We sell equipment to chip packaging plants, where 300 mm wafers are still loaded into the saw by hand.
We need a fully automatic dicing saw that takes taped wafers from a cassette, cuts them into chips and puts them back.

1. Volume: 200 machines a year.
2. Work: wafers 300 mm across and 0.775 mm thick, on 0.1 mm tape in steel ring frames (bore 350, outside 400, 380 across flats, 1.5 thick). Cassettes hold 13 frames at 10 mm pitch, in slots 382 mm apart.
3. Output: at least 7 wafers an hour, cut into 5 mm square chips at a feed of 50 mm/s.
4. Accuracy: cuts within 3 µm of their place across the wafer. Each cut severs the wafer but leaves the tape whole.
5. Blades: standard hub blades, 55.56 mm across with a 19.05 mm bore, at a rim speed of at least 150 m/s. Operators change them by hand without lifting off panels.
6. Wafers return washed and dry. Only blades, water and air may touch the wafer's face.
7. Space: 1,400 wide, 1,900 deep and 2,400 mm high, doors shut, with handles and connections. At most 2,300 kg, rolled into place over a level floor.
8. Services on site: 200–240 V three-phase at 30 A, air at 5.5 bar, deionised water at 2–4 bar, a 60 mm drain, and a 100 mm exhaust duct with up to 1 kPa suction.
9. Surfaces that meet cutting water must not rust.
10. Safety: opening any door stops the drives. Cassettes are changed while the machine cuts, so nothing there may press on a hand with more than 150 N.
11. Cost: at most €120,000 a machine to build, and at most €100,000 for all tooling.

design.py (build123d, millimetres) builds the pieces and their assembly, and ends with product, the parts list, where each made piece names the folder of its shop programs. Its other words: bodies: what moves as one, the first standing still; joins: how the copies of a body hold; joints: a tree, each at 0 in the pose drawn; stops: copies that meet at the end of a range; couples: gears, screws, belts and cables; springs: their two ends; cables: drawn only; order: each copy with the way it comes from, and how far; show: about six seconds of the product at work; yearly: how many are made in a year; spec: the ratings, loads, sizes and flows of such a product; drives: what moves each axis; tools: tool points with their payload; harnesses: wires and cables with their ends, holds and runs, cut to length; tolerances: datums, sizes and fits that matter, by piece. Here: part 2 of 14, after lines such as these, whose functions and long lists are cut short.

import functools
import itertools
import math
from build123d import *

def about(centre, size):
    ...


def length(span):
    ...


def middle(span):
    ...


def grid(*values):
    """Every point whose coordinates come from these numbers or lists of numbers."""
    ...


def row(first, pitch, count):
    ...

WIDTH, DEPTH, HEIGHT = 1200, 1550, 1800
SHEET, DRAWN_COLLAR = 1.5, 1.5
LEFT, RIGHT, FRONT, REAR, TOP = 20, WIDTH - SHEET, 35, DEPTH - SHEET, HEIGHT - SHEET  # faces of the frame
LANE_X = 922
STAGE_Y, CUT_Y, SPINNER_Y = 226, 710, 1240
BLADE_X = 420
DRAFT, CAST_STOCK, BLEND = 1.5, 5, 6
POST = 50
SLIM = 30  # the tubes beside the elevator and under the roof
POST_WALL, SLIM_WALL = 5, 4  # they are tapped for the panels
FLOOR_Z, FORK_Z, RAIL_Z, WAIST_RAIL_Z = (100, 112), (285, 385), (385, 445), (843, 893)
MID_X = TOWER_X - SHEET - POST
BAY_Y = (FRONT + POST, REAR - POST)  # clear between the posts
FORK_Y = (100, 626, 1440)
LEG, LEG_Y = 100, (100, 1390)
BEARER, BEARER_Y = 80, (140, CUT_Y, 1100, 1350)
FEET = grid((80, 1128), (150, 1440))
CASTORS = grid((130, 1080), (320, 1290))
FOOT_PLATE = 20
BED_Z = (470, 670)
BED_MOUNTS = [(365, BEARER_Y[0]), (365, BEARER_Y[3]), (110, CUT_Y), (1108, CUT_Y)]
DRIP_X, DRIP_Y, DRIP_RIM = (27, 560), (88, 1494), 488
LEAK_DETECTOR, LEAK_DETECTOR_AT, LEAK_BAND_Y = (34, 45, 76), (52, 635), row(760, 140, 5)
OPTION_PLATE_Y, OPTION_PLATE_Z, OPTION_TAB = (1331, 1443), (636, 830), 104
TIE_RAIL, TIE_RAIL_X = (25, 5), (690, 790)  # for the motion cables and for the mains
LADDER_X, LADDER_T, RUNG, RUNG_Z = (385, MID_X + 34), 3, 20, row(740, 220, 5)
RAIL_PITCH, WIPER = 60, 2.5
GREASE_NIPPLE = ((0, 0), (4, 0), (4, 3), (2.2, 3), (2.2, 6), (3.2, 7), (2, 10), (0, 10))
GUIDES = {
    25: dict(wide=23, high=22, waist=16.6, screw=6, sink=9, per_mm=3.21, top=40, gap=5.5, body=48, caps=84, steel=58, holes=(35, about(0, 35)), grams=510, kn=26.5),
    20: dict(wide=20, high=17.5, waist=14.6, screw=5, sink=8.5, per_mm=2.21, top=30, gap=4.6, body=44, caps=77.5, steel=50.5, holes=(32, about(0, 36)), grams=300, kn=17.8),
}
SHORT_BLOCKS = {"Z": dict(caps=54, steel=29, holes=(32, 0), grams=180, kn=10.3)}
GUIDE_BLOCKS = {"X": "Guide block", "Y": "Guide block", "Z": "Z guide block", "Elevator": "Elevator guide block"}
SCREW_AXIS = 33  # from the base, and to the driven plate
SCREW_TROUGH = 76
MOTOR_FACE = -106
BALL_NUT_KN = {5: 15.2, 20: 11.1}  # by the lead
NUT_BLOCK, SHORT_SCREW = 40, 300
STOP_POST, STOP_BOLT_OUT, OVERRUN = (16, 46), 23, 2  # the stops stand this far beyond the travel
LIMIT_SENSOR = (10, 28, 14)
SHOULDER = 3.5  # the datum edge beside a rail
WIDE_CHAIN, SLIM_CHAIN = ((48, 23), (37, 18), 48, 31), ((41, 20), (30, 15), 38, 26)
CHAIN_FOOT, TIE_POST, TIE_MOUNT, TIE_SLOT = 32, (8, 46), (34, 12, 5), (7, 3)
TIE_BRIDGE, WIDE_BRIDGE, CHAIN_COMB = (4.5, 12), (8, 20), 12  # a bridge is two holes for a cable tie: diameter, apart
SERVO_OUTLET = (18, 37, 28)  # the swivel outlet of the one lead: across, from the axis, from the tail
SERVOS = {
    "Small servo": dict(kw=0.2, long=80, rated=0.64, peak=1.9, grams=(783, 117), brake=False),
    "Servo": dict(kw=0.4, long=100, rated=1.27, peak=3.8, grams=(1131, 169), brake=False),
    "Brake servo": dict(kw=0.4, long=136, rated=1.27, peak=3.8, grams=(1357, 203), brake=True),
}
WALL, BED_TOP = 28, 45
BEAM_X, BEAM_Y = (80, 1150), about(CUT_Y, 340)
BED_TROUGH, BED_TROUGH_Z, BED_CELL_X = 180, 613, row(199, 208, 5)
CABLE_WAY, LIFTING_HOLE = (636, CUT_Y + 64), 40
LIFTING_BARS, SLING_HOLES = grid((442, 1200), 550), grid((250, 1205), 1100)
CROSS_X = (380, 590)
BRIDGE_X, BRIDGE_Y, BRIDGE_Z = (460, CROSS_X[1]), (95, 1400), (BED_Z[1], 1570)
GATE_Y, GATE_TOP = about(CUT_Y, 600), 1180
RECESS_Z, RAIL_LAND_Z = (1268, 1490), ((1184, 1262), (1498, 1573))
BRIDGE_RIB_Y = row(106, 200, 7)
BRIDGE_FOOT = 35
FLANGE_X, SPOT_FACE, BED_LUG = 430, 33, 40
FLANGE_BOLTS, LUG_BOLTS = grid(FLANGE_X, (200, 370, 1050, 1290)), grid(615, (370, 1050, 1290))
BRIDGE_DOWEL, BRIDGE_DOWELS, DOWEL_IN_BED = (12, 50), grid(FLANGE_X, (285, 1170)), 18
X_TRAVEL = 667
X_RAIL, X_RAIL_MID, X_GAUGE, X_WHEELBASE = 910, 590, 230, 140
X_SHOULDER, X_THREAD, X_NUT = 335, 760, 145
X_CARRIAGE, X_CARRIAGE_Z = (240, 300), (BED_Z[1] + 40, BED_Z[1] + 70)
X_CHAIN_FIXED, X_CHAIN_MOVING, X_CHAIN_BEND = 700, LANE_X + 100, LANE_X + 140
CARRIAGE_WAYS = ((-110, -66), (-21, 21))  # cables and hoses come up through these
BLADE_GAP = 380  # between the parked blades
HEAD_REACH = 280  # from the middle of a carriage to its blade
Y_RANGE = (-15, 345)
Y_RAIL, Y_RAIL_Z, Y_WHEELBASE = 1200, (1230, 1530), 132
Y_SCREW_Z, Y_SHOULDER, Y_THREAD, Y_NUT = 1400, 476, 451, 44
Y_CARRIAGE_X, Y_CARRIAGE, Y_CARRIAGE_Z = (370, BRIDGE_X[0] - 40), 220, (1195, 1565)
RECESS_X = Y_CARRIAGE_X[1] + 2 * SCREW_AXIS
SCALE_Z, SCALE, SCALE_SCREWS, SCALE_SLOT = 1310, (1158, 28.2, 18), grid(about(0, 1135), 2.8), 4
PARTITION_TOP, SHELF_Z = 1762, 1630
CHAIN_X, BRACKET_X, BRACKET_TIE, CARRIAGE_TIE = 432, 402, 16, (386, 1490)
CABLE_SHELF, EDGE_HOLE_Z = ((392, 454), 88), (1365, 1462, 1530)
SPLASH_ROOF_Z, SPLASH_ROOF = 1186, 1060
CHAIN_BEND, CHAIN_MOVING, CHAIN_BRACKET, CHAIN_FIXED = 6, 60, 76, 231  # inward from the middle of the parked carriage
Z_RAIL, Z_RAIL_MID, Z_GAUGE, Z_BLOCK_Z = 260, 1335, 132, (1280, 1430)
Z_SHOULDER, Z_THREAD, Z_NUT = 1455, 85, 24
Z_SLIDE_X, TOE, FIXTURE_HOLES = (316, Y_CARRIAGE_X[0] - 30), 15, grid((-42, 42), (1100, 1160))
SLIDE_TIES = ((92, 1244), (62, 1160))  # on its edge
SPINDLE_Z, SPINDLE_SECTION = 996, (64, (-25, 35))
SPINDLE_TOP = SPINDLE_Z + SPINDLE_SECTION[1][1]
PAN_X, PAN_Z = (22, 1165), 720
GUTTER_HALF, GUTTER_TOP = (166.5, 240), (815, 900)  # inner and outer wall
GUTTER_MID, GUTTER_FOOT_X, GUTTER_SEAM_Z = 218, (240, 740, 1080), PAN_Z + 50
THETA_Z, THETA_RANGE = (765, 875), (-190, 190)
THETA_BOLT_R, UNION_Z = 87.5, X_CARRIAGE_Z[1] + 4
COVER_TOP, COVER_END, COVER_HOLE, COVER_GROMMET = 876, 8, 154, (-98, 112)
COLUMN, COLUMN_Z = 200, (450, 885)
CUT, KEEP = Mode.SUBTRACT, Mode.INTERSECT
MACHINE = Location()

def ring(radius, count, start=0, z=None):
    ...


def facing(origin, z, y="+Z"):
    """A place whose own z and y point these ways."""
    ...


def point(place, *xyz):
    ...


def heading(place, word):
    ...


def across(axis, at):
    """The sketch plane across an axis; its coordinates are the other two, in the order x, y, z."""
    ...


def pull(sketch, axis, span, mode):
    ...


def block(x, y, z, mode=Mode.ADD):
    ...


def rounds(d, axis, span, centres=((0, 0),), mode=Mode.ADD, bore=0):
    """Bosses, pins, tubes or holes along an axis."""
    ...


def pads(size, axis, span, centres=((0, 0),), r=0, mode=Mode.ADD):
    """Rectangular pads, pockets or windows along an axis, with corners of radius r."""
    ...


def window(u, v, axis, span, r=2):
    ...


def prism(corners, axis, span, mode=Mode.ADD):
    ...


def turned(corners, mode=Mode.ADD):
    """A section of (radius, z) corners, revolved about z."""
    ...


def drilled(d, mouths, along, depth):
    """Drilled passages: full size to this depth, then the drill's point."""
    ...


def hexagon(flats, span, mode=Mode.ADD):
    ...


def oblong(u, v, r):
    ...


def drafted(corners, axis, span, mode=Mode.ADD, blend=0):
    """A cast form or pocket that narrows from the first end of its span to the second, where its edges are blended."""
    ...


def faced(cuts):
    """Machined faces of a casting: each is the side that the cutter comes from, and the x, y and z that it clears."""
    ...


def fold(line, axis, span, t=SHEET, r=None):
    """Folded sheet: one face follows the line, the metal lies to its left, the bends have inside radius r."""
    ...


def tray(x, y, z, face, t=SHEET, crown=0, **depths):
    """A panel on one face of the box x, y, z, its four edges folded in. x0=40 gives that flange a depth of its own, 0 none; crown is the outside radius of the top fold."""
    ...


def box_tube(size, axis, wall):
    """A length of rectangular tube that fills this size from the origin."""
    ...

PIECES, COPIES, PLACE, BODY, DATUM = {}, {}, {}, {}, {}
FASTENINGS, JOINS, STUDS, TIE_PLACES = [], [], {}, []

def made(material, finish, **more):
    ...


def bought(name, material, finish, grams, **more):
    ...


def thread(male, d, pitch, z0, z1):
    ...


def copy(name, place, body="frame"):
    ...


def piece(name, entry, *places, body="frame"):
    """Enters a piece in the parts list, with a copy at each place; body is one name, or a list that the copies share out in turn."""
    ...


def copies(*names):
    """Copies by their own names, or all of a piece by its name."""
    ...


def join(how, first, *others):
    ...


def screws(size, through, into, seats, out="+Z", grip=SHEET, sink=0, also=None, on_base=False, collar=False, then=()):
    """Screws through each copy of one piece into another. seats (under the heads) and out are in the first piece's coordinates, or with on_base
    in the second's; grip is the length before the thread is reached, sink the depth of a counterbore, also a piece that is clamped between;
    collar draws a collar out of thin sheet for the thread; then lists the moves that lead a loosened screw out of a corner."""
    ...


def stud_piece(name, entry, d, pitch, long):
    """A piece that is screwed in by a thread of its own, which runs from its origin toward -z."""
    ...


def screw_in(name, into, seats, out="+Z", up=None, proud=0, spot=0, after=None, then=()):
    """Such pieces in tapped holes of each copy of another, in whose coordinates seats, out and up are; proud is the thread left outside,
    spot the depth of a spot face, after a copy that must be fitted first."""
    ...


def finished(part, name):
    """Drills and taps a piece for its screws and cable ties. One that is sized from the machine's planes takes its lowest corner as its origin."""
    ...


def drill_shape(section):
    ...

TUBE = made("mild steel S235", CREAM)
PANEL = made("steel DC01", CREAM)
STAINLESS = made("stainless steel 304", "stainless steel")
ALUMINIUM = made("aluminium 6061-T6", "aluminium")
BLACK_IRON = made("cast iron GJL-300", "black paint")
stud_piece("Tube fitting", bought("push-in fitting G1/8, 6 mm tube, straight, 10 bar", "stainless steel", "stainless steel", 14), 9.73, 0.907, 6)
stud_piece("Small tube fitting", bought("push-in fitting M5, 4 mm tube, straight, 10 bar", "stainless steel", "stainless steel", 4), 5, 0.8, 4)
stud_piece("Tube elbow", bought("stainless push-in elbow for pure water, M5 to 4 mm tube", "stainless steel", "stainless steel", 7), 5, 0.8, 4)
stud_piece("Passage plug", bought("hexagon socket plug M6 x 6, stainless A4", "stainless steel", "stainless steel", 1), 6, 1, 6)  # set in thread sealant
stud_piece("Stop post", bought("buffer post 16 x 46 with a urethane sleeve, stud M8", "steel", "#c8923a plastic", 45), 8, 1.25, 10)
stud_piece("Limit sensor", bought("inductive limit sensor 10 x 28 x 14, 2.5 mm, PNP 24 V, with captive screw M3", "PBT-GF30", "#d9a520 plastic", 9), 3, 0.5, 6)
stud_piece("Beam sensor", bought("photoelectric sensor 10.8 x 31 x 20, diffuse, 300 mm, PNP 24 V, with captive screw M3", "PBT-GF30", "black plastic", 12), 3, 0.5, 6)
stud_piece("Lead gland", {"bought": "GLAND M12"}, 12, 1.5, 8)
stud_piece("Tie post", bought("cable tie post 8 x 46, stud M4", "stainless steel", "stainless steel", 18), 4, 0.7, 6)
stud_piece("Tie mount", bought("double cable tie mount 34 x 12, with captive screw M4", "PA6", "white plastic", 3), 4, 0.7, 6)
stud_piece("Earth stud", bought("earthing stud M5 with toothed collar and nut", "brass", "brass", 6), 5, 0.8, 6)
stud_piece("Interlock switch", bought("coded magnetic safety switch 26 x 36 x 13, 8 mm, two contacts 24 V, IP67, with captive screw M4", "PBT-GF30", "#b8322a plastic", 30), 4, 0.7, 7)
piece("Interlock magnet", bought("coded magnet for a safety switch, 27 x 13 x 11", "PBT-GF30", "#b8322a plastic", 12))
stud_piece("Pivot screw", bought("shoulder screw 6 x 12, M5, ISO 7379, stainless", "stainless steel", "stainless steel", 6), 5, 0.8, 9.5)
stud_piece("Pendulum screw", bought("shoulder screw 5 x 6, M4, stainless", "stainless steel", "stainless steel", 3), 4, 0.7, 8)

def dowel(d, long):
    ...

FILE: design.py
def drag_chain(name, size, fixed, moving, bend):
    """The fixed end lies on y = 0 at the origin and the loop toward +z; fixed, moving and bend are places along the travel. Drawn as parked"""
    outside, inside, radius, pitch = size
    (wide, high), lower, upper = outside, abs(bend - fixed), abs(bend - moving)
    top = 2 * radius + high
    with BuildPart() as chain:
        for (across_x, depth), mode in ((outside, Mode.ADD), (inside, CUT)):
            with BuildSketch(across("X", -across_x / 2)) as run:
                with Locations((top / 2, lower)):
                    Circle(radius + depth / 2)
                    Circle(radius - depth / 2, mode=CUT)
                    Rectangle(top + 2, top, align=(Align.CENTER, Align.MAX), mode=CUT)
                for y, long in ((high / 2, lower), (top - high / 2, upper)):
                    with Locations((y, lower)):
                        Rectangle(depth, long, align=(Align.CENTER, Align.MAX))
            pull(run, "X", about(0, across_x), mode)
        pads((inside[0], 14), "Y", (0, high), grid(0, row(pitch / 2 + 4, pitch, int(lower // pitch))), mode=CUT)
        block(about(0, wide), (0, 3), (-CHAIN_FOOT, 0))
        block(about(0, wide), (0, 1.8), (-CHAIN_FOOT, CHAIN_COMB - CHAIN_FOOT), CUT)
        pads((3, 9), "Y", (0, 3), grid((-inside[0] / 2, 0, inside[0] / 2), 4.5 - CHAIN_FOOT), mode=CUT)  # teeth for the ties
    return finished(chain, name)


def chain_levels(size, floor):
    """The heights of the middle of its lower and upper run."""
    return floor + size[0][1] / 2, floor + size[0][1] / 2 + 2 * size[2]


# ---------------------------------------------------------------- frame

piece("Floor plate", TUBE, MACHINE)
piece("Foot plate", TUBE, *[Pos(x, y, FLOOR_Z[0] - FOOT_PLATE) for x, y in FEET])
piece("Frame leg", TUBE, *[Pos(x, y, FLOOR_Z[1]) for y in LEG_Y for x in (LEFT, RIGHT - LEG)])
piece("Fork tube", TUBE, *[Pos(LEFT, y, FORK_Z[0]) for y in FORK_Y])
piece("Left side rail", TUBE, Pos(LEFT, BAY_Y[0], RAIL_Z[0]))
piece("Right side rail", TUBE, Pos(RIGHT - POST, BAY_Y[0], RAIL_Z[0]))
piece("Front end rail", TUBE, Pos(LEFT + POST, FRONT, RAIL_Z[0]))
piece("Rear end rail", TUBE, Pos(LEFT + POST, BAY_Y[1], RAIL_Z[0]))
piece("Bearer", TUBE, *[Pos(LEFT + POST, y - BEARER / 2, RAIL_Z[0]) for y in BEARER_Y])
piece("Bed pad", TUBE, *[Pos(x, y, RAIL_Z[1]) for x, y in BED_MOUNTS])
piece("Front left post", TUBE, Pos(LEFT, FRONT, FLOOR_Z[1]))
piece("Rear left post", TUBE, Pos(LEFT, BAY_Y[1], FLOOR_Z[1]))
piece("Front mid post", TUBE, Pos(MID_X, FRONT, RAIL_Z[1]))
piece("Rear mid post", TUBE, Pos(MID_X, BAY_Y[1], RAIL_Z[1]))
piece("Right post", TUBE, *[Pos(RIGHT - SLIM, y, FLOOR_Z[1]) for y in (FRONT, BAY_Y[1])])
piece("Right waist rail", TUBE, Pos(RIGHT - SLIM, BAY_Y[0], WAIST_RAIL_Z[0]))
piece("Rear waist rail", TUBE, Pos(MID_X + POST, REAR - SLIM, WAIST_RAIL_Z[0]))
piece("Left top rail", TUBE, Pos(LEFT, BAY_Y[0], TOP - SLIM))
piece("Mid top rail", TUBE, Pos(MID_X, BAY_Y[0], TOP - SLIM))
piece("Top end rail", TUBE, *[Pos(LEFT + POST, y, TOP - SLIM) for y in (FRONT, BAY_Y[1])])
piece("Levelling foot", bought("levelling foot 130, stud M20, 1000 kg", "steel", "black paint", 2100, threads=[thread(True, 20, 2.5, 66, 125)]), *[Pos(x, y, 0) for x, y in FEET])
piece("Castor", bought("swivel castor 75 x 45, stem M16, 600 kg", "steel", "zinc steel", 1200, threads=[thread(True, 16, 2, 0, 12)]), *[Pos(x, y, FLOOR_Z[0]) for x, y in CASTORS])
piece("Drip tray", PANEL, MACHINE)
piece("Leak detector", bought("water leak detector for a sensing band, PNP 24 V, self-adhesive base", "ABS", "#ecebe4 plastic", 70), Pos(*LEAK_DETECTOR_AT, RAIL_Z[1] + SHEET))
join("glue", "Leak detector", "Drip tray")
piece("Tie rail", TUBE, *[Pos(x, FORK_Y[0], FORK_Z[0]) for x in TIE_RAIL_X])
piece("Cable ladder", TUBE, MACHINE)

# MIG fillet welds all round
join("weld", "Floor plate", "Foot plate", "Frame leg", "Front left post", "Rear left post", "Right post")
join("weld", "Frame leg", ["Fork tube-1", "Fork tube-3"])
join("weld", "Left side rail", "Fork tube", "Bearer", "Front left post", "Rear left post")
join("weld", "Right side rail", "Fork tube", "Bearer", "Right post")
join("weld", "Front end rail", "Front left post", "Right post-1", "Front mid post")
join("weld", "Rear end rail", "Rear left post", "Right post-2", "Rear mid post")
join("weld", "Bed pad", ["Bearer-1", "Bearer-4", "Bearer-2", "Bearer-2"])
join("weld", "Right waist rail", "Right post")
join("weld", "Cable ladder", "Rear mid post")
join("weld", "Fork tube", *COPIES["Tie rail"])
join("weld", "Rear waist rail", "Rear mid post", "Right post-2")
join("weld", ["Front left post", "Rear left post"], "Left top rail", "Top end rail")
join("weld", ["Front mid post", "Rear mid post"], "Mid top rail", "Top end rail")
screws("Button M5x10", "Drip tray", "Bearer-1", [(250, BEARER_Y[0], RAIL_Z[1] + SHEET)])
screws("Button M5x10", "Drip tray", "Bearer-4", [(250, BEARER_Y[3], RAIL_Z[1] + SHEET)])


def frame_tube(name, size, axis, wall):
    with BuildPart() as tube:
        box_tube(size, axis, wall)
    return finished(tube, name)


def make_floor_plate():
    with BuildPart() as plate:
        block((LEFT, RIGHT), (FRONT, REAR), FLOOR_Z)
        window((0, LEFT + 40), (LEG_Y[0] + LEG + 10, LEG_Y[1] - 10), "Z", FLOOR_Z, 10)
        rounds(24, "Z", FLOOR_Z, FEET, CUT)
        rounds(16, "Z", FLOOR_Z, CASTORS, CUT)
    return finished(plate, "Floor plate")


def make_foot_plate():
    with BuildPart() as plate:
        pads((90, 90), "Z", (0, FOOT_PLATE), r=8)
        rounds(20, "Z", (0, FOOT_PLATE), mode=CUT)
    return plate.part


def make_frame_leg():
    return frame_tube("Frame leg", (LEG, LEG, FORK_Z[0] - FLOOR_Z[1]), "Z", 5)


def make_fork_tube():
    return frame_tube("Fork tube", (RIGHT - LEFT, POST, length(FORK_Z)), "X", 5)


def make_left_side_rail():
    return frame_tube("Left side rail", (POST, length(BAY_Y), length(RAIL_Z)), "Y", 4)


def make_right_side_rail():
    return frame_tube("Right side rail", (POST, length(BAY_Y), length(RAIL_Z)), "Y", 4)


def make_front_end_rail():
    return frame_tube("Front end rail", (RIGHT - SLIM - LEFT - POST, POST, length(RAIL_Z)), "X", 4)


def make_rear_end_rail():
    return frame_tube("Rear end rail", (RIGHT - SLIM - LEFT - POST, POST, length(RAIL_Z)), "X", 4)


def make_bearer():
    return frame_tube("Bearer", (RIGHT - LEFT - 2 * POST, BEARER, length(RAIL_Z)), "X", 5)


def make_bed_pad():
    with BuildPart() as pad:
        pads((60, 60), "Z", (0, BED_Z[0] - RAIL_Z[1]), r=6)
    return finished(pad, "Bed pad")


def make_front_left_post():
    return frame_tube("Front left post", (POST, POST, TOP - FLOOR_Z[1]), "Z", POST_WALL)


def make_rear_left_post():
    return frame_tube("Rear left post", (POST, POST, TOP - FLOOR_Z[1]), "Z", POST_WALL)


def make_front_mid_post():
    return frame_tube("Front mid post", (POST, POST, TOP - RAIL_Z[1]), "Z", POST_WALL)


def make_rear_mid_post():
    return frame_tube("Rear mid post", (POST, POST, TOP - RAIL_Z[1]), "Z", POST_WALL)


def make_right_post():
    return frame_tube("Right post", (SLIM, POST, WAIST_RAIL_Z[1] - 2 - FLOOR_Z[1]), "Z", SLIM_WALL)


def make_right_waist_rail():
    return frame_tube("Right waist rail", (SLIM, length(BAY_Y), POST), "Y", SLIM_WALL)


def make_rear_waist_rail():
    return frame_tube("Rear waist rail", (RIGHT - SLIM - MID_X - POST, SLIM, POST), "X", SLIM_WALL)


def make_left_top_rail():
    return frame_tube("Left top rail", (POST, length(BAY_Y), SLIM), "Y", SLIM_WALL)


def make_mid_top_rail():
    return frame_tube("Mid top rail", (POST, length(BAY_Y), SLIM), "Y", SLIM_WALL)


def make_top_end_rail():
    return frame_tube("Top end rail", (MID_X - LEFT - POST, POST, SLIM), "X", SLIM_WALL)


def make_tie_rail():
    with BuildPart() as bar:
        block(about(0, TIE_RAIL[0]), (0, FORK_Y[2] + POST - FORK_Y[0]), (-TIE_RAIL[1], 0))
    return finished(bar, "Tie rail")


def make_cable_ladder():
    through = (BAY_Y[1] - LADDER_T, BAY_Y[1])
    with BuildPart() as ladder:
        prism(oblong(LADDER_X, (RUNG_Z[0] - RUNG / 2, RUNG_Z[-1] + RUNG / 2), 5), "Y", through)
        for low, high in zip(RUNG_Z, RUNG_Z[1:]):
            window((LADDER_X[0] + 15, MID_X), (low + RUNG / 2, high - RUNG / 2), "Y", through, 8)
    return finished(ladder, "Cable ladder")


def make_levelling_foot():
    with BuildPart() as foot:
        turned([(0, 0), (65, 0, 2), (65, 36, 8), (22, 44), (22, 50), (10, 50), (10, 125), (0, 125)])
        with BuildSketch(Plane.XY.offset(50)):
            RegularPolygon(15, 6, major_radius=False)
        extrude(amount=16)
    return foot.part


def make_castor():
    """It hangs clear of the floor once the feet are screwed down."""
    with BuildPart() as castor:
        rounds(75, "X", (-22.5, 22.5), [(25, -60)])
        chamfer(castor.edges().filter_by(GeomType.CIRCLE), 3)
        turned([(0, 12), (8, 12), (8, 0), (36, 0), (36, -20), (0, -20)])
        for x in (-27, 24):
            prism([(-22, -20), (22, -20), (42, -70, 10), (14, -74, 10)], "X", (x, x + 3))
        rounds(12, "X", (-31, 31), [(25, -60)])
    return castor.part


def make_leak_detector():
    wide, deep, high = LEAK_DETECTOR
    with BuildPart() as detector:
        pads((wide, deep), "Z", (0, high), r=2)
        fillet(detector.edges().group_by(Axis.Z)[-1], 1.5)
        rounds(5, "Z", (high, high + 1.5), grid(-8, (-10, 10)))  # power and alarm lamps
    return detector.part


def make_option_plate():
    (y0, y1), (z0, z1), tip = OPTION_PLATE_Y, OPTION_PLATE_Z, REAR - 20
    with BuildPart() as plate:
        prism([(y0, z0, 3), (tip, z0, 3), (tip, z0 + OPTION_TAB, 3), (y1, z0 + OPTION_TAB, 3), (y1, z1, 3), (y0, z1, 3)], "X", (LEFT - 2, LEFT))
        rounds(5, "X", (LEFT - 2, LEFT), grid(about(middle(OPTION_PLATE_Y), 66), (z0 + 10, z1 - 10)), CUT)
    return finished(plate, "Option plate")


def make_drip_tray():
    with BuildPart() as pan:
        tray(DRIP_X, DRIP_Y, (RAIL_Z[1], DRIP_RIM), "-Z", x1=20)
        pads((74, 74), "Z", about(RAIL_Z[1], 6), BED_MOUNTS[:3], 6, CUT)
    return finished(pan, "Drip tray")


# ---------------------------------------------------------------- guides, ball screws and servos

def guideway(label, size, long, rails, blocks, bases, carriers, thick):
    """Rails on their bases, and carriages under plates of this thickness. Both have z along the rail and y up from its seat."""
    g = GUIDES[size] | SHORT_BLOCKS.get(label, {})
    unit, name = f"profile rail and carriage {size}, {'short' if label in SHORT_BLOCKS else 'standard'}, cut to length, {g['kn']} kN, with wipers and grease nipple", GUIDE_BLOCKS[label]
    piece(f"{label} rail", bought(unit, "bearing steel", "ground steel", round(g["per_mm"] * long)), *rails, body=[BODY[c] for c in copies(bases)])
    if name not in PIECES:
        piece(name, bought(unit, "bearing steel", "ground steel", g["grams"]))
    riders = copies(carriers)
    own = [copy(name, place, BODY[riders[k * len(riders) // len(blocks)]]) for k, place in enumerate(blocks)]
    count, foot = (long - 16) // RAIL_PITCH + 1, g["high"] - g["sink"]
    down, up, grip = {25: ("Cap M6x25", "Cap M6x25", 18), 20: ("Cap M5x20", "Cap M5x16", 10)}[size]
    screws(down, f"{label} rail", bases, grid(0, foot, row(-(count - 1) * RAIL_PITCH / 2, RAIL_PITCH, count)), "+Y", foot, g["sink"])
    screws(up, carriers, own, grid(about(0, g["holes"][0]), g["top"] + grip, g["holes"][1]), "+Y", grip, thick - grip, on_base=True)


def rail_section(size, play=0):
    g = GUIDES[size]
    w, n, h = g["wide"] / 2 + play, g["waist"] / 2 + play, g["high"]
    half = [(w, -play), (w, 0.45 * h), (n, 0.58 * h), (n, 0.68 * h), (w, 0.8 * h), (w, 0.95 * h + play), (w - 0.05 * h, h + play)]
    return half + [(-x, y) for x, y in half[::-1]]


def profile_rail(label, size, long):
    with BuildPart() as rail:
        prism(rail_section(size), "Z", about(0, long))
    return finished(rail, f"{label} rail")


def guide_block(label, size):
    g = GUIDES[size] | SHORT_BLOCKS.get(label, {})
    with BuildPart() as carriage:
        block(about(0, g["body"]), (g["gap"], g["top"]), about(0, g["steel"]))
        block(about(0, g["body"] - 1.4), (g["gap"], g["top"] - 1.5), about(0, g["caps"] - 2 * WIPER))
        block(about(0, g["body"] - 4), (g["gap"], g["top"] - 2.5), about(0, g["caps"]))
        with Locations((0, (g["high"] + g["top"]) / 2 - 1, g["caps"] / 2)):
            add(drill_shape(GREASE_NIPPLE))
        prism(rail_section(size, 0.15), "Z", about(0, g["caps"]), CUT)
    return finished(carriage, GUIDE_BLOCKS[label])


FIXED_SUPPORT, FREE_SUPPORT = "fixed screw support 15 with lock nut and bracket for a 60 flange servo", "free screw support BF15, block 70 x 48, axis 28 high"
piece("Fixed support", bought(FIXED_SUPPORT, "steel C45", "blackened steel", 1250))
piece("Fixed bearing", bought(FIXED_SUPPORT, "bearing steel", "ground steel", 110, threads=[thread(False, 15, 1, -40, -28)]))
piece("Free support", bought(FREE_SUPPORT, "steel C45", "blackened steel", 336))
piece("Free bearing", bought(FREE_SUPPORT, "bearing steel", "ground steel", 31))
piece("Coupling", bought("bellows coupling 10 N m, 40 x 44, clamp hubs bored 12 and 14", "aluminium hubs, stainless steel bellows", "aluminium", 94))
for name, motor in SERVOS.items():
    unit = f"plain-shaft AC servo motor {motor['kw']} kW, 230 V, 3000 rpm, flange 60, absolute encoder, one hybrid lead" + ", with brake" * motor["brake"]
    piece(f"{name} case", bought(unit, "aluminium and steel", "black paint", motor["grams"][0]))
    piece(f"{name} shaft", bought(unit, "steel C45", "steel", motor["grams"][1]))
SCREW_DRIVES = {}


def servo(kind, place, base, driven):
    """A servo with its flange on a base, coupled to a shaft."""
    case, shaft = copy(f"{kind} case", place, BODY[base]), copy(f"{kind} shaft", place, BODY[driven])
    coupling = copy("Coupling", place * Pos(0, 0, 16), BODY[driven])
    join("clamp", coupling, shaft, driven)
    screws("Cap M5x16", case, base, ring(35, 4, 45, -7.5), "-Z", 7.5)
    return dict(SERVOS[kind], motor=[case, shaft], coupling=coupling)


def screw_drive(label, lead, long, kind, places, bases, carriers, nut_at, thick, pad=None):
    """A ball screw with supports and servo on each base; the middle of its block nut lies nut_at from the shoulder, under a plate of this thickness.
    A short screw has no second support: a buffer stands beyond its free end."""
    short = long < SHORT_SCREW
    unit = f"ball screw and block nut 20 x {lead}, thread {long} long, {BALL_NUT_KN[lead]} kN, greased, with wipers"
    piece(f"{label} ball screw", bought(unit, "bearing steel", "bright steel", round(94 + 2.25 * long), threads=[thread(True, 15, 1, -40, -28)]))
    piece(f"{label} ball nut", bought(unit, "bearing steel", "grey steel", 1050))
    for place, base, carrier in zip(places, copies(bases) * len(places), copies(carriers)):
        still, moving = BODY[base], BODY[carrier]
        turning, seat, tail = f"{moving} screw", place * Pos(0, 0, nut_at - NUT_BLOCK / 2), place * Pos(0, 0, long + 4.5)
        screw, nut = copy(f"{label} ball screw", place, turning), copy(f"{label} ball nut", seat, moving)
        fixed, free = [copy("Fixed support", place, still), copy("Fixed bearing", place, turning)], []
        if short:
            on_base = PLACE[base].inverse() * place
            screw_in("Stop post", base, [point(on_base, 0, -SCREW_AXIS, long + 1 + STOP_POST[0] / 2)], heading(on_base, "+Y"))
        else:
            free = [copy("Free support", tail, still), copy("Free bearing", tail, turning)]
            join("press", free[1], screw)
            screws("Cap M6x45", free[0], base, grid((-27, 27), 3.5, 0), "+Y", 36.5 if pad else 31.5, 6.5, also=pad)
        screws("Cap M6x16", carrier, nut, grid((-28, 28), SCREW_AXIS + 6, (8, 32)), "+Y", 6, thick - 6, on_base=True)
        screws("Cap M6x20", fixed[0], base, grid((-28, 28), 11 - SCREW_AXIS, (-48, -82)), "+Y", 11)
        motor = servo(kind, place * Pos(0, 0, MOTOR_FACE) * Rot(0, 0, 90), fixed[0], screw)
        SCREW_DRIVES[moving] = dict(motor, place=place, lead=lead, on=still, screw=screw, nut=nut, fixed=fixed, free=free)


def ball_screw(long):
    tail = [(0, long)] if long < SHORT_SCREW else [(7.5, long), (7.5, long + 12.5), (7, long + 13), (0, long + 13)]
    with BuildPart() as screw:
        turned([(0, -60), (5.5, -60), (6, -59.5), (6, -40), (7.5, -40), (7.5, 0), (9.5, 0), (10, 0.5), (10, long - 0.5), (9.5, long), *tail])
    return screw.part


def block_nut(label):
    with BuildPart() as nut:
        block((-36, 36), (-20, SCREW_AXIS), (0, NUT_BLOCK))
        chamfer(nut.edges().filter_by(Axis.Z).group_by(Axis.Y)[0], 12)
        rounds(20.4, "Z", (0, NUT_BLOCK), mode=CUT)
        for z in (0, NUT_BLOCK):
            rounds(27, "Z", about(z, 6), mode=CUT)  # wipers
    return finished(nut, f"{label} ball nut")


def make_fixed_support():
    with BuildPart() as support:
        block((-35, 35), (-SCREW_AXIS, 11 - SCREW_AXIS), (MOTOR_FACE, -2))
        block((-35, 35), (-SCREW_AXIS, 22), (-30, -2))
        block((-31, 31), (-SCREW_AXIS, 31), (MOTOR_FACE, MOTOR_FACE + 12))
        rounds(50.04, "Z", (MOTOR_FACE, MOTOR_FACE + 12), mode=CUT)
        rounds(24.4, "Z", (-30, -2), mode=CUT)
        rounds(32.06, "Z", (-25.03, -6.97), mode=CUT)
    return finished(support, "Fixed support")


def make_fixed_bearing():
    with BuildPart() as inner:
        turned([(7.5, -40), (12, -40), (12, -25), (16, -25), (16, -7), (12, -7), (12, 0), (7.5, 0)])
    return inner.part


def make_free_support():
    with BuildPart() as support:
        block((-35, 35), (-28, 10), (-10, 10))
        block((-20, 20), (10, 20), (-10, 10))
        rounds(32.06, "Z", (-10, 10), mode=CUT)
    return finished(support, "Free support")


def make_free_bearing():
    with BuildPart() as bearing:
        rounds(32, "Z", (-4.5, 4.5), bore=15)
    return bearing.part


def make_coupling():
    waves = [(19.5 if k % 2 else 16, 14 + 2 * k) for k in range(9)]
    with BuildPart() as coupling:
        turned([(7, 0), (20, 0), (20, 14), *waves, (20, 30), (20, 44), (6, 44), (6, 30), (14, 30), (14, 14), (7, 14)])
        for z in ((0, 12), (32, 44)):
            block((-0.6, 0.6), (0, 20), z, CUT)
            rounds(4, "X", (-1, 1), [(13.5, middle(z))])  # clamp screws
            rounds(7, "X", (8, 20), [(13.5, middle(z))], CUT)
    return coupling.part


def servo_case(kind):
    long = SERVOS[kind]["long"]
    with BuildPart() as case:
        block((-30, 30), (-30, 30), (17 - long, 0))
        chamfer(case.edges().filter_by(Axis.Z), 3.6)
        block((-28, 28), (-28, 28), (-long, 17 - long))
        pads((14, 14), "Z", (-long, -7.5), grid((-26.5, 26.5), (-26.5, 26.5)), 5, CUT)
        rounds(50, "Z", (0, 3))
        rounds(SERVO_OUTLET[0], "Y", (28, SERVO_OUTLET[1] + 6), [(0, SERVO_OUTLET[2] - long)])
        rounds(14.2, "Z", (-0.8 * long, 3), mode=CUT)
    return finished(case, f"{kind} case")


def servo_shaft(kind):
    with BuildPart() as shaft:
        rounds(14, "Z", (-0.75 * SERVOS[kind]["long"], 30))
        chamfer(shaft.edges().group_by(Axis.Z)[-1], 0.5)
    return shaft.part


def make_small_servo_case():
    return servo_case("Small servo")


def make_small_servo_shaft():
    return servo_shaft("Small servo")


def make_servo_case():
    return servo_case("Servo")


def make_servo_shaft():
    return servo_shaft("Servo")


def make_brake_servo_case():
    return servo_case("Brake servo")


def make_brake_servo_shaft():
    return servo_shaft("Brake servo")


# ---------------------------------------------------------------- bed, bridge and X axis

TABLE = Pos(LANE_X, CUT_Y, 0)
X_SCREW_Z = X_CARRIAGE_Z[0] - SCREW_AXIS
piece("Bed", BLACK_IRON, MACHINE)
piece("Bridge", BLACK_IRON, MACHINE)
piece("Bridge dowel", {"bought": "ISO2338 12x50"}, *[Pos(x, y, BED_Z[1] - DOWEL_IN_BED) for x, y in BRIDGE_DOWELS])
piece("X carriage", BLACK_IRON, TABLE, body="x axis")
for pad, (x, y) in zip(COPIES["Bed pad"], BED_MOUNTS):
    screws("Cap M16x60", "Bed", pad, [(x, y, BED_Z[0] + BED_LUG)], grip=BED_LUG, sink=X_SCREW_Z - BED_Z[0] - BED_LUG if y == CUT_Y else 4)
for bolts in (FLANGE_BOLTS, LUG_BOLTS):
    screws("Cap M16x60", "Bridge", "Bed", [(x, y, BRIDGE_Z[0] + BRIDGE_FOOT) for x, y in bolts], grip=BRIDGE_FOOT, sink=CAST_STOCK)
join("press", "Bridge dowel", "Bridge", "Bed")  # reamed through both once the bridge is square to X
guideway("X", 25, X_RAIL, [facing((X_RAIL_MID, y, BED_Z[1]), "+X") for y in about(CUT_Y, X_GAUGE)],
         [facing((x, y, BED_Z[1]), "+X") for y in about(CUT_Y, X_GAUGE) for x in about(LANE_X, X_WHEELBASE)], "Bed", "X carriage", length(X_CARRIAGE_Z))
screw_drive("X", 20, X_THREAD, "Servo", [facing((X_SHOULDER, CUT_Y, X_SCREW_Z), "+X")], "Bed", "X carriage", LANE_X + X_NUT - X_SHOULDER, length(X_CARRIAGE_Z))
piece("X drag chain", bought("drag chain 15 x 30 inside, R 38, travel 676", "pa6 glass filled", "black plastic", 190), facing((X_CHAIN_FIXED, CABLE_WAY[1], BED_TROUGH_Z), "+X"))
screws("Button M4x8", "X drag chain", "Bed", grid((-16, 16), 3, -15), "+Y", 3)
BED_MOUNTINGS = screw_in("Tie mount", "Bed", grid((110, 420), BEAM_Y[1] - 14, BED_Z[1]), up="+Y", after="Guide block-1")
TABLE_MOUNTING, = screw_in("Tie mount", "X carriage", [(X_CHAIN_MOVING - LANE_X - 16, CABLE_WAY[1] - CUT_Y, X_CARRIAGE_Z[0])], "-Z", "+X")
X_MID = LANE_X - X_TRAVEL / 2
screw_in("Stop post", "Bed", grid(about(X_MID, X_TRAVEL + X_CARRIAGE[0] + 2 * (COVER_END + OVERRUN) + STOP_POST[0]), CUT_Y - 140, BED_Z[1]), after="Guide block-1")
screw_in("Limit sensor", "Bed", grid(about(X_MID, X_TRAVEL + X_WHEELBASE + GUIDES[25]["steel"]), CUT_Y + (X_GAUGE + GUIDES[25]["body"] + LIMIT_SENSOR[0]) / 2 + 1, BED_Z[1]), up="+X", after="Guide block-1")

SKY = 2000
COLUMN_SEAT_Y = about(STAGE_Y, COLUMN + 8)
SUPPORT_SEATS = [((X_SHOULDER + MOTOR_FACE - 4, X_SHOULDER + 2), X_SCREW_Z - SCREW_AXIS), (about(X_SHOULDER + X_THREAD + 4.5, 28), X_SCREW_Z - 28)]
RAIL_EDGE_Y = about(CUT_Y, X_GAUGE - GUIDES[25]["wide"])
BED_FACES = [
    ("-Z", (0, WIDTH), (0, DEPTH), (0, BED_Z[0])),
    ("+Z", (0, WIDTH), (0, DEPTH), (PAN_Z, SKY)),
    ("+Z", (0, WIDTH), BEAM_Y, (BED_Z[1] + SHOULDER, SKY)),
    *[("+Z", (0, WIDTH), y, (BED_Z[1], SKY)) for y in ((BEAM_Y[0], RAIL_EDGE_Y[0]), (RAIL_EDGE_Y[1], BEAM_Y[1]))],
    *[("+Z", (CROSS_X[0] - 40, CROSS_X[1] + 70), y, (BED_Z[1], SKY)) for y in ((0, RAIL_EDGE_Y[0]), (RAIL_EDGE_Y[1], DEPTH))],
    *[("+Z", (x[0] - 10, x[1] + 10), about(CUT_Y, 90), (z, SKY)) for x, z in SUPPORT_SEATS],
    ("+Z", (0, WIDTH), about(CABLE_WAY[1], 44), (BED_TROUGH_Z, SKY)),
    ("+X", (CROSS_X[1], CROSS_X[1] + 60), COLUMN_SEAT_Y, (0, SKY)),
]
RAIL_EDGE_Z = Y_RAIL_Z[0] + GUIDES[25]["wide"] / 2, Y_RAIL_Z[1] - GUIDES[25]["wide"] / 2
BRIDGE_FACES = [
    ("-Z", (0, WIDTH), (0, DEPTH), (0, BRIDGE_Z[0])),
    ("+Z", (0, WIDTH), (0, DEPTH), (BRIDGE_Z[1], SKY)),
    ("+X", (BRIDGE_X[1], WIDTH), (0, DEPTH), (BRIDGE_Z[0] + 60, SKY)),
    ("+X", (BRIDGE_X[1], WIDTH), COLUMN_SEAT_Y, (0, SKY)),
    ("-X", (0, BRIDGE_X[0] - SHOULDER), (0, DEPTH), (GATE_TOP - 20, SKY)),
    *[("-X", (0, BRIDGE_X[0]), (0, DEPTH), z) for z in ((GATE_TOP - 20, RAIL_EDGE_Z[0]), (RAIL_EDGE_Z[1], SKY))],
    ("-X", (0, RECESS_X), (0, DEPTH), (RECESS_Z[0] + 8, RECESS_Z[1] - 8)),
]


def bed_casting():
    """A cross-shaped box, open below, with a trough for the screw and chain; parted at its underside."""
    low, high = BED_Z[0] - CAST_STOCK, BED_Z[1] + SHOULDER + CAST_STOCK
    left, right, floor = CROSS_X[0], CROSS_X[1] + 10, BED_TROUGH_Z + 3

    def fingers(side, places):
        root, tip = CUT_Y + side * length(BEAM_Y) / 2, CUT_Y + side * GUTTER_HALF[1]
        return [p for x in places for p in ((x - 24, root, 12), (x - 24, tip, 12), (x + 24, tip, 12), (x + 24, root, 12))][::-side]

    def lugs(places):
        return [p for x, y in places for p in ((right, y - 38, 12), (x + 31, y - 38, 16), (x + 31, y + 38, 16), (right, y + 38, 12))]

    (front, rear), (y0, y1) = BEAM_Y, BRIDGE_Y
    plan = [(BEAM_X[0], front, 16), *fingers(-1, GUTTER_FOOT_X[:1]), (left, front, 20), (left, y0, 16), (right, y0, 16), *lugs(LUG_BOLTS[:1]), (right, front, 20), *fingers(-1, GUTTER_FOOT_X[1:]), (BEAM_X[1], front, 16),
            (BEAM_X[1], rear, 16), *fingers(1, GUTTER_FOOT_X[1:]), (right, rear, 20), *lugs(LUG_BOLTS[1:]), (right, y1, 16), (left, y1, 16), (left, rear, 20), *fingers(1, GUTTER_FOOT_X[:1]), (BEAM_X[0], rear, 16)]
    with BuildPart() as bed:
        drafted(plan, "Z", (low, high))
        for x, y in BED_MOUNTS[:2]:
            drafted(oblong(about(x, 64), about(y, 56), 10), "Z", (low, BED_Z[0] + BED_LUG + 3), blend=3)
        for x, y in grid(GUTTER_FOOT_X, about(CUT_Y, 2 * GUTTER_MID - 20)):
            drafted(oblong(about(x, 32), about(y, 46), 6), "Z", (high, PAN_Z + CAST_STOCK))
        for x in BED_CELL_X:
            drafted(oblong(about(x, 180), (front + WALL, rear - WALL), 20), "Z", (low, BED_Z[1] - WALL), CUT, BLEND)
        drafted(oblong((BEAM_X[0] + 14, BEAM_X[1] - 14), about(CUT_Y, BED_TROUGH + 40), 10), "Z", (BED_Z[1] - 20, floor - WALL), blend=BLEND)
        for x, y in BED_MOUNTS[2:]:
            drafted(oblong(about(x + math.copysign(3, X_MID - x), 52), about(y, 56), 16), "Z", (floor - 10, low))
        for wing in ((y0 + WALL, front), (rear, y1 - WALL)):
            cell = (length(wing) - WALL) / 2
            for y in about(middle(wing), cell + WALL):
                drafted(oblong((left + WALL, right - WALL), about(y, cell), 20), "Z", (low, BED_Z[1] - BED_TOP), CUT, BLEND)
        drafted(oblong((0, WIDTH + 40), about(CUT_Y, BED_TROUGH), 10), "Z", (high, floor), CUT, BLEND)
        for x, z in SUPPORT_SEATS:
            drafted(oblong(x, about(CUT_Y, 76), 6), "Z", (floor, z + CAST_STOCK))
    return bed.part

def make_bed():
    with BuildPart() as bed:
        add(bed_casting())
        faced(BED_FACES)
        rounds(LIFTING_HOLE, "X", (CROSS_X[0], CROSS_X[1] + 10), LIFTING_BARS, CUT)
        rounds(LIFTING_HOLE, "Z", about(BED_TROUGH_Z, 80), [CABLE_WAY], CUT)
        rounds(BRIDGE_DOWEL[0], "Z", (BED_Z[1] - DOWEL_IN_BED - 6, BED_Z[1]), BRIDGE_DOWELS, CUT)
    return finished(bed, "Bed")


def bridge_casting():
    """A ribbed wall with a gate for the table; parted at its back."""
    face, back = BRIDGE_X[0] + 4, BRIDGE_X[1] + CAST_STOCK
    (y0, y1), z0, z1, foot = about(middle(BRIDGE_Y), length(BRIDGE_Y) + 8), BRIDGE_Z[0] - 10, BRIDGE_Z[1] + 8, (BRIDGE_Z[0] - CAST_STOCK, BRIDGE_Z[0] + BRIDGE_FOOT + 4)
    with BuildPart() as bridge:
        drafted([(y0, z0, 6), (GATE_Y[0], z0, 6), (GATE_Y[0], GATE_TOP - 4, 20), (GATE_Y[1], GATE_TOP - 4, 20), (GATE_Y[1], z0, 6), (y1, z0, 6), (y1, z1, 6), (y0, z1, 6)], "X", (back, face))
        for z in RAIL_LAND_Z:
            drafted(oblong((y0 + 5, y1 - 5), z, 4), "X", (face, BRIDGE_X[0] - SHOULDER - CAST_STOCK))
        for leg in ((BRIDGE_Y[0], GATE_Y[0]), (GATE_Y[1], BRIDGE_Y[1])):
            drafted(oblong((leg[0] + 8, leg[1] - 8), foot, 6), "X", (face, BRIDGE_X[0] - 60), blend=3)
            for z in row(780, 160, 3):
                drafted(oblong((leg[0] + WALL, leg[1] - WALL), about(z, 160 - WALL), 20), "X", (back, face + WALL), CUT, BLEND)
        for x, y in LUG_BOLTS:
            drafted(oblong(about(y, 70), foot, 6), "X", (back, x + 25), blend=3)
        for y, z in grid(BRIDGE_RIB_Y[:-1], (1288, 1466)):
            drafted(oblong(about(y + 100, 200 - WALL), about(z, 178 - WALL), 20), "X", (back, RECESS_X + 24), CUT, BLEND)
        drafted(oblong((0, DEPTH), RECESS_Z, 10), "X", (face, RECESS_X - CAST_STOCK), CUT, BLEND)
    return bridge.part


def make_bridge():
    with BuildPart() as bridge:
        add(bridge_casting())
        faced(BRIDGE_FACES)
        rounds(LIFTING_HOLE, "X", BRIDGE_X, SLING_HOLES, CUT)
        seat = BRIDGE_Z[0] + BRIDGE_FOOT
        rounds(SPOT_FACE, "Z", (seat, seat + CAST_STOCK), FLANGE_BOLTS + LUG_BOLTS + BRIDGE_DOWELS, CUT)
        rounds(BRIDGE_DOWEL[0], "Z", (BRIDGE_Z[0], seat), BRIDGE_DOWELS, CUT)
    return finished(bridge, "Bridge")


def make_bridge_dowel():
    return dowel(*BRIDGE_DOWEL)


def x_carriage_plan(stock=0):
    x, y, nose = X_CARRIAGE[0] / 2 + stock, X_CARRIAGE[1] / 2 + stock, X_NUT + 25 + stock
    half = [(-x, -y, 6), (x, -y, 6), (x, -42 - stock, 11), (nose, -42 - stock, 6)]
    return half + [(u, -v, r) for u, v, r in half[::-1]]


def x_carriage_casting():
    low, top = X_CARRIAGE_Z[0] - 3, X_CARRIAGE_Z[1]
    with BuildPart() as carriage:
        drafted(x_carriage_plan(4), "Z", (low, top))
        for d, z, centres in ((28, THETA_Z[0], ring(THETA_BOLT_R, 6)), (56, UNION_Z, [(0, 0)])):
            with Locations(*[(x, y, top) for x, y in centres]):
                add(drill_shape(((0, -1), (d / 2 + 5, -1), (d / 2 + 5, 0), (d / 2, 0, 4), (d / 2 - 1, z + 3 - top), (0, z + 3 - top))))
        for x in CARRIAGE_WAYS:
            drafted(oblong(x, about(CABLE_WAY[1] - CUT_Y, 40), 8), "Z", (top, low), CUT)
    return carriage.part


def make_x_carriage():
    with BuildPart() as carriage:
        add(x_carriage_casting())
        prism(x_carriage_plan(), "Z", (X_CARRIAGE_Z[0], THETA_Z[0]), KEEP)
        rounds(70, "Z", (UNION_Z, THETA_Z[0]), mode=CUT)
    return finished(carriage, "X carriage")


def make_x_rail():
    return profile_rail("X", 25, X_RAIL)


def make_guide_block():
    return guide_block("X", 25)


def make_x_ball_screw():
    return ball_screw(X_THREAD)


def make_x_ball_nut():
    return block_nut("X")


def make_x_drag_chain():
    return drag_chain("X drag chain", SLIM_CHAIN, X_CHAIN_FIXED, X_CHAIN_MOVING, X_CHAIN_BEND)


# ---------------------------------------------------------------- Y and Z axes

INWARD, SIDES = ["+Y", "-Y"], (1, -1)  # the front head, then the rear one
Y_AXES, Z_AXES = ["y1 axis", "y2 axis"], ["z1 axis", "z2 axis"]
BLADE_Y, HEAD_Y = about(CUT_Y, BLADE_GAP), about(CUT_Y, BLADE_GAP + 2 * HEAD_REACH)
HEADS = [Pos(0, y, 0) for y in HEAD_Y]
LINEAR_SCALE = "linear scale slim with two heads, measures 1020, 0.1 micron, absolute"
READER_DROP = SCALE[1] / 2 + 9
piece("Y carriage", BLACK_IRON, *HEADS, body=Y_AXES)
piece("Z slide", STAINLESS, *HEADS, body=Z_AXES)
piece("Rail clamp strip", made("steel C45", "#1c8fd0 paint"), Pos(BRIDGE_X[0], CUT_Y, Y_RAIL_Z[1] + GUIDES[25]["wide"] / 2))
piece("Z clamp strip", made("steel C45", "#1c8fd0 paint"), *[Pos(Y_CARRIAGE_X[0], y + s * ((Z_GAUGE + GUIDES[20]["wide"]) / 2 + 7), Z_RAIL_MID) for y, s in zip(HEAD_Y, SIDES)], body=Y_AXES)
piece("Support pad", made("steel C45", "#1c8fd0 paint"), Pos(RECESS_X, CUT_Y, Y_SCREW_Z))
piece("Splash roof", STAINLESS, MACHINE)
piece("Stop nut", {"bought": "ISO4032 M8"})
stud_piece("Stop bolt", {"bought": "ISO4017 M8x35"}, 8, 1.25, 35)
stud_piece("Scale interface", bought("scale interface box 16 x 40 x 72 with a D-sub 15 socket, 5 V, with captive screw M4", "zinc", "black paint", 90), 4, 0.7, 8)
piece("Scale housing", bought(LINEAR_SCALE, "aluminium", "aluminium", 463), facing((RECESS_X, CUT_Y, SCALE_Z), "-X"))
piece("Scale head", bought(LINEAR_SCALE, "zinc", "dark grey paint", 81), *[facing((RECESS_X, y, SCALE_Z - READER_DROP), "-X") for y in HEAD_Y], body=Y_AXES)
piece("Scale head spacer", ALUMINIUM, *[facing((RECESS_X - SCALE[2], y, SCALE_Z - READER_DROP), "-X") for y in HEAD_Y], body=Y_AXES)
piece("Scale cover", STAINLESS, MACHINE)
piece("Partition", made("steel DC01", "#dcdcd4 paint"), MACHINE)
piece("Chain shelf", made("steel DC01", "#dcdcd4 paint"), MACHINE)
piece("Y drag chain", bought("drag chain 18 x 37 inside, R 48, travel 372", "pa6 glass filled", "black plastic", 170), *[facing((CHAIN_X, y + s * CHAIN_FIXED, SHELF_Z), to) for y, s, to in zip(HEAD_Y, SIDES, INWARD[::-1])])
piece("Chain bracket", made("steel DC01", "black paint"), *[Pos(0, y + s * CHAIN_BRACKET, 0) for y, s in zip(HEAD_Y, SIDES)], body=Y_AXES)

guideway("Y", 25, Y_RAIL, [facing((BRIDGE_X[0], CUT_Y, z), "+Y", "-X") for z in Y_RAIL_Z],
         [facing((BRIDGE_X[0], y, z), "+Y", "-X") for head in HEAD_Y for z in Y_RAIL_Z for y in about(head, Y_WHEELBASE)], "Bridge", "Y carriage", length(Y_CARRIAGE_X) + SHOULDER)
screw_drive("Y", 5, Y_THREAD, "Small servo", [facing((RECESS_X - SCREW_AXIS, y, Y_SCREW_Z), to, "-X") for y, to in zip(about(CUT_Y, 2 * Y_SHOULDER), INWARD)],
            "Bridge", "Y carriage", Y_SHOULDER - BLADE_GAP / 2 - HEAD_REACH + Y_NUT, length(Y_CARRIAGE_X) + SHOULDER, "Support pad")
guideway("Z", 20, Z_RAIL, [facing((Y_CARRIAGE_X[0], y, Z_RAIL_MID), "+Z", "-X") for head in HEAD_Y for y in about(head, Z_GAUGE)],
         [facing((Y_CARRIAGE_X[0], y, z), "+Z", "-X") for head in HEAD_Y for y in about(head, Z_GAUGE) for z in Z_BLOCK_Z], "Y carriage", "Z slide", length(Z_SLIDE_X))
screw_drive("Z", 5, Z_THREAD, "Brake servo", [facing((Z_SLIDE_X[1] + SCREW_AXIS, y, Z_SHOULDER), "-Z", "-X") for y in HEAD_Y], "Y carriage", "Z slide", Z_NUT, length(Z_SLIDE_X))
screws("Countersunk M6x20", "Rail clamp strip", "Bridge", grid(-5, row(-540, 135, 9), 10), "-X", 5)
screws("Cap M4x16", "Scale housing", "Bridge", [(*p, SCALE[2] / 2) for p in SCALE_SCREWS], grip=SCALE[2] / 2, sink=SCALE[2] / 2)
screws("Cap M4x70", "Y carriage", "Scale head", grid((-20, 20), 0, 80), grip=62, also="Scale head spacer", on_base=True)
screws("Button M4x8", "Scale cover", "Bridge", grid(RECESS_X - SHEET, row(CUT_Y - 450, 450, 3), SCALE_Z + 32), "-X")
screws("Button M5x10", "Partition", "Bridge", grid(BRIDGE_X[0] + 22, BRIDGE_RIB_Y[1::2], BRIDGE_Z[1] + SHEET))
screws("Button M4x8", "Y drag chain", "Chain shelf", grid((-19, 19), 3, -15), "+Y", 3)
screws("Button M5x10", "Chain bracket", "Y carriage", grid(Y_CARRIAGE_X[0] + 12, (-14, 14), Y_CARRIAGE_Z[1] + 3), grip=3)
screws("Countersunk M3x10", "Z clamp strip", "Y carriage", grid(-4, 0, (-60, 30, 120)), "-X", 4)
screws("Button M4x8", "Splash roof", "Bridge", grid(BRIDGE_X[0] - SHEET, row(CUT_Y - 480, 480, 3), SPLASH_ROOF_Z + 12), "-X")
join("weld", "Chain shelf", "Partition")  # spot welds

# Outward each head ends on a buffer, inward on a bolt that meets the screw's support
Y_SPREAD = length(HEAD_Y) - 2 * Y_RANGE[0]
screw_in("Stop post", "Bridge", grid(BRIDGE_X[0], about(CUT_Y, Y_SPREAD + Y_CARRIAGE + 2 * OVERRUN + STOP_POST[0]), Y_CARRIAGE_Z[0] + 12), "-X", after="Guide block-12")
screw_in("Limit sensor", "Bridge", grid(BRIDGE_X[0], about(CUT_Y, Y_SPREAD + Y_WHEELBASE + GUIDES[25]["steel"]), Y_RAIL_Z[0] - (GUIDES[25]["body"] + LIMIT_SENSOR[0]) / 2 - 1), "-X", "+Y", after="Guide block-12")
for axis, carriage, bracket, s in zip(Y_AXES, COPIES["Y carriage"], COPIES["Chain bracket"], SIDES):
    housing = SCREW_DRIVES[axis]["nut"]
    lock_nut = copy("Stop nut", PLACE[housing] * Pos(27 * s, 0, NUT_BLOCK), axis)
    screw_in("Stop bolt", housing, [(27 * s, 0, NUT_BLOCK + STOP_BOLT_OUT)], proud=STOP_BOLT_OUT, after=lock_nut)
    screw_in("Limit sensor", carriage, [(Y_CARRIAGE_X[0], -s * ((Z_GAUGE + GUIDES[20]["body"] + LIMIT_SENSOR[0]) / 2 + 1), Z_BLOCK_Z[1] + 16)], "-X", "+Z")
    screw_in("Scale interface", carriage, [(Y_CARRIAGE_X[0], s * (Y_CARRIAGE / 2 - 8), Y_SCREW_Z + 20)], "-X", "+Z")
    screw_in("Tie post", bracket, [(BRACKET_X, s * BRACKET_TIE, chain_levels(WIDE_CHAIN, SHELF_Z)[1] - 12)], "+X")
    screw_in("Tie post", carriage, [(CARRIAGE_TIE[0], s * Y_CARRIAGE / 2, CARRIAGE_TIE[1])], (0, s, 0))


def make_y_carriage():
    with BuildPart() as carriage:
        pads((Y_CARRIAGE, length(Y_CARRIAGE_Z)), "X", Y_CARRIAGE_X, [(0, middle(Y_CARRIAGE_Z))], 5)
        block((Y_CARRIAGE_X[0] - SHOULDER, Y_CARRIAGE_X[0]), about(0, Z_GAUGE - GUIDES[20]["wide"]), Y_CARRIAGE_Z)
        block((0, Z_SLIDE_X[1] + 2 * SCREW_AXIS), about(0, SCREW_TROUGH), Y_CARRIAGE_Z, CUT)
        for side in SIDES:  # M5, for the transport locks
            drilled(4.2, grid(Y_CARRIAGE_X[1] - 12, side * Y_CARRIAGE / 2, EDGE_HOLE_Z), (0, -side, 0), 13)
            rounds(5, "Y", about(side * Y_CARRIAGE / 2, 20), grid(Y_CARRIAGE_X[1] - 12, EDGE_HOLE_Z), CUT)
    return finished(carriage, "Y carriage")


TOE_LAND_X, TOE_LAND_Y = BLADE_X - 32, 18  # milled lands under the heads of the spindle's screws
Z_SLIDE_FACES = [("+X", (Z_SLIDE_X[1], WIDTH), about(0, 240), (SPLASH_ROOF_Z + 4, SKY)), ("-Z", (0, WIDTH), about(0, 240), (0, SPINDLE_TOP))]


def z_slide_casting():
    """A plate with a ribbed toe for the spindle; parted at its front."""
    front, back, toe, sole = Z_SLIDE_X[0], Z_SLIDE_X[1] + 3, BLADE_X + SPINDLE_SECTION[0] / 2, SPINDLE_TOP - 5.5
    half = [(62, sole, 3), (62, 1170, 30), (92, 1240, 30), (92, Z_BLOCK_Z[1] + 24, 6)]
    with BuildPart() as slide:
        drafted(oblong((-12, 12), (SPINDLE_TOP + 5, 1184), 4), "X", (back - 2, toe - 4))
        prism([(toe, SPINDLE_TOP + 14), (toe, SKY), (back - 4, SKY), (back - 4, 1180)], "Y", (-20, 20), CUT)
        drafted(half + [(-y, *rest) for y, *rest in half[::-1]], "X", (front, back))
        drafted(oblong((-54, 54), (sole + 1, SPINDLE_TOP + TOE + 10), 4), "X", (back, toe))
    return slide.part


def make_z_slide():
    with BuildPart() as slide:
        add(z_slide_casting())
        faced(Z_SLIDE_FACES)
        for side in SIDES:
            prism(oblong((side * TOE_LAND_Y, side * 100), (SPINDLE_TOP + TOE, SPINDLE_TOP + 60), 10.5), "X", (TOE_LAND_X, WIDTH), CUT)
        rounds(6.6, "X", (0, WIDTH), FIXTURE_HOLES, CUT)
        rounds(TIE_BRIDGE[0], "X", (0, WIDTH), grid(about(0, 2 * SLIDE_TIES[0][0] - 18), SLIDE_TIES[0][1]), CUT)
    return finished(slide, "Z slide")


def make_y_rail():
    return profile_rail("Y", 25, Y_RAIL)


def make_y_ball_screw():
    return ball_screw(Y_THREAD)


def make_y_ball_nut():
    return block_nut("Y")


def make_z_rail():
    return profile_rail("Z", 20, Z_RAIL)


def make_z_guide_block():
    return guide_block("Z", 20)


def make_z_ball_screw():
    return ball_screw(Z_THREAD)


def make_z_ball_nut():
    return block_nut("Z")


def make_rail_clamp_strip():
    with BuildPart() as strip:
        block((-5, 0), about(0, Y_RAIL), (0, 20))
    return finished(strip, "Rail clamp strip")


def make_z_clamp_strip():
    with BuildPart() as strip:
        block((-4, 0), (-7, 7), about(0, Z_RAIL))
    return finished(strip, "Z clamp strip")


def make_support_pad():
    with BuildPart() as pad:
        pads((76, 84), "X", (28 - SCREW_AXIS, 0), r=5)
    return finished(pad, "Support pad")


def make_splash_roof():
    with BuildPart() as roof:
        fold([(Z_SLIDE_X[1] + 8, SPLASH_ROOF_Z), (BRIDGE_X[0], SPLASH_ROOF_Z), (BRIDGE_X[0], SPLASH_ROOF_Z + 19)], "Y", about(CUT_Y, SPLASH_ROOF))
    return finished(roof, "Splash roof")


def make_stop_nut():
    with BuildPart() as nut:
        hexagon(13, (0, 6.8))
        rounds(8, "Z", (0, 6.8), mode=CUT)
    return nut.part


def make_stop_bolt():
    with BuildPart() as bolt:
        rounds(8, "Z", (-STUDS["Stop bolt"]["length"], 0))
        hexagon(13, (0, 5.3))
    return bolt.part


def make_scale_interface():
    with BuildPart() as case:
        pads((16, 72), "Z", (0, 40), r=2)
        rounds(4, "Z", (-8, 0))
        rounds(8, "Z", (36, 40), mode=CUT, bore=7)
        hexagon(3, (37, 40), CUT)
        pads((8, 25), "Y", (36, 42), [(0, 20)], 2)
    return case.part
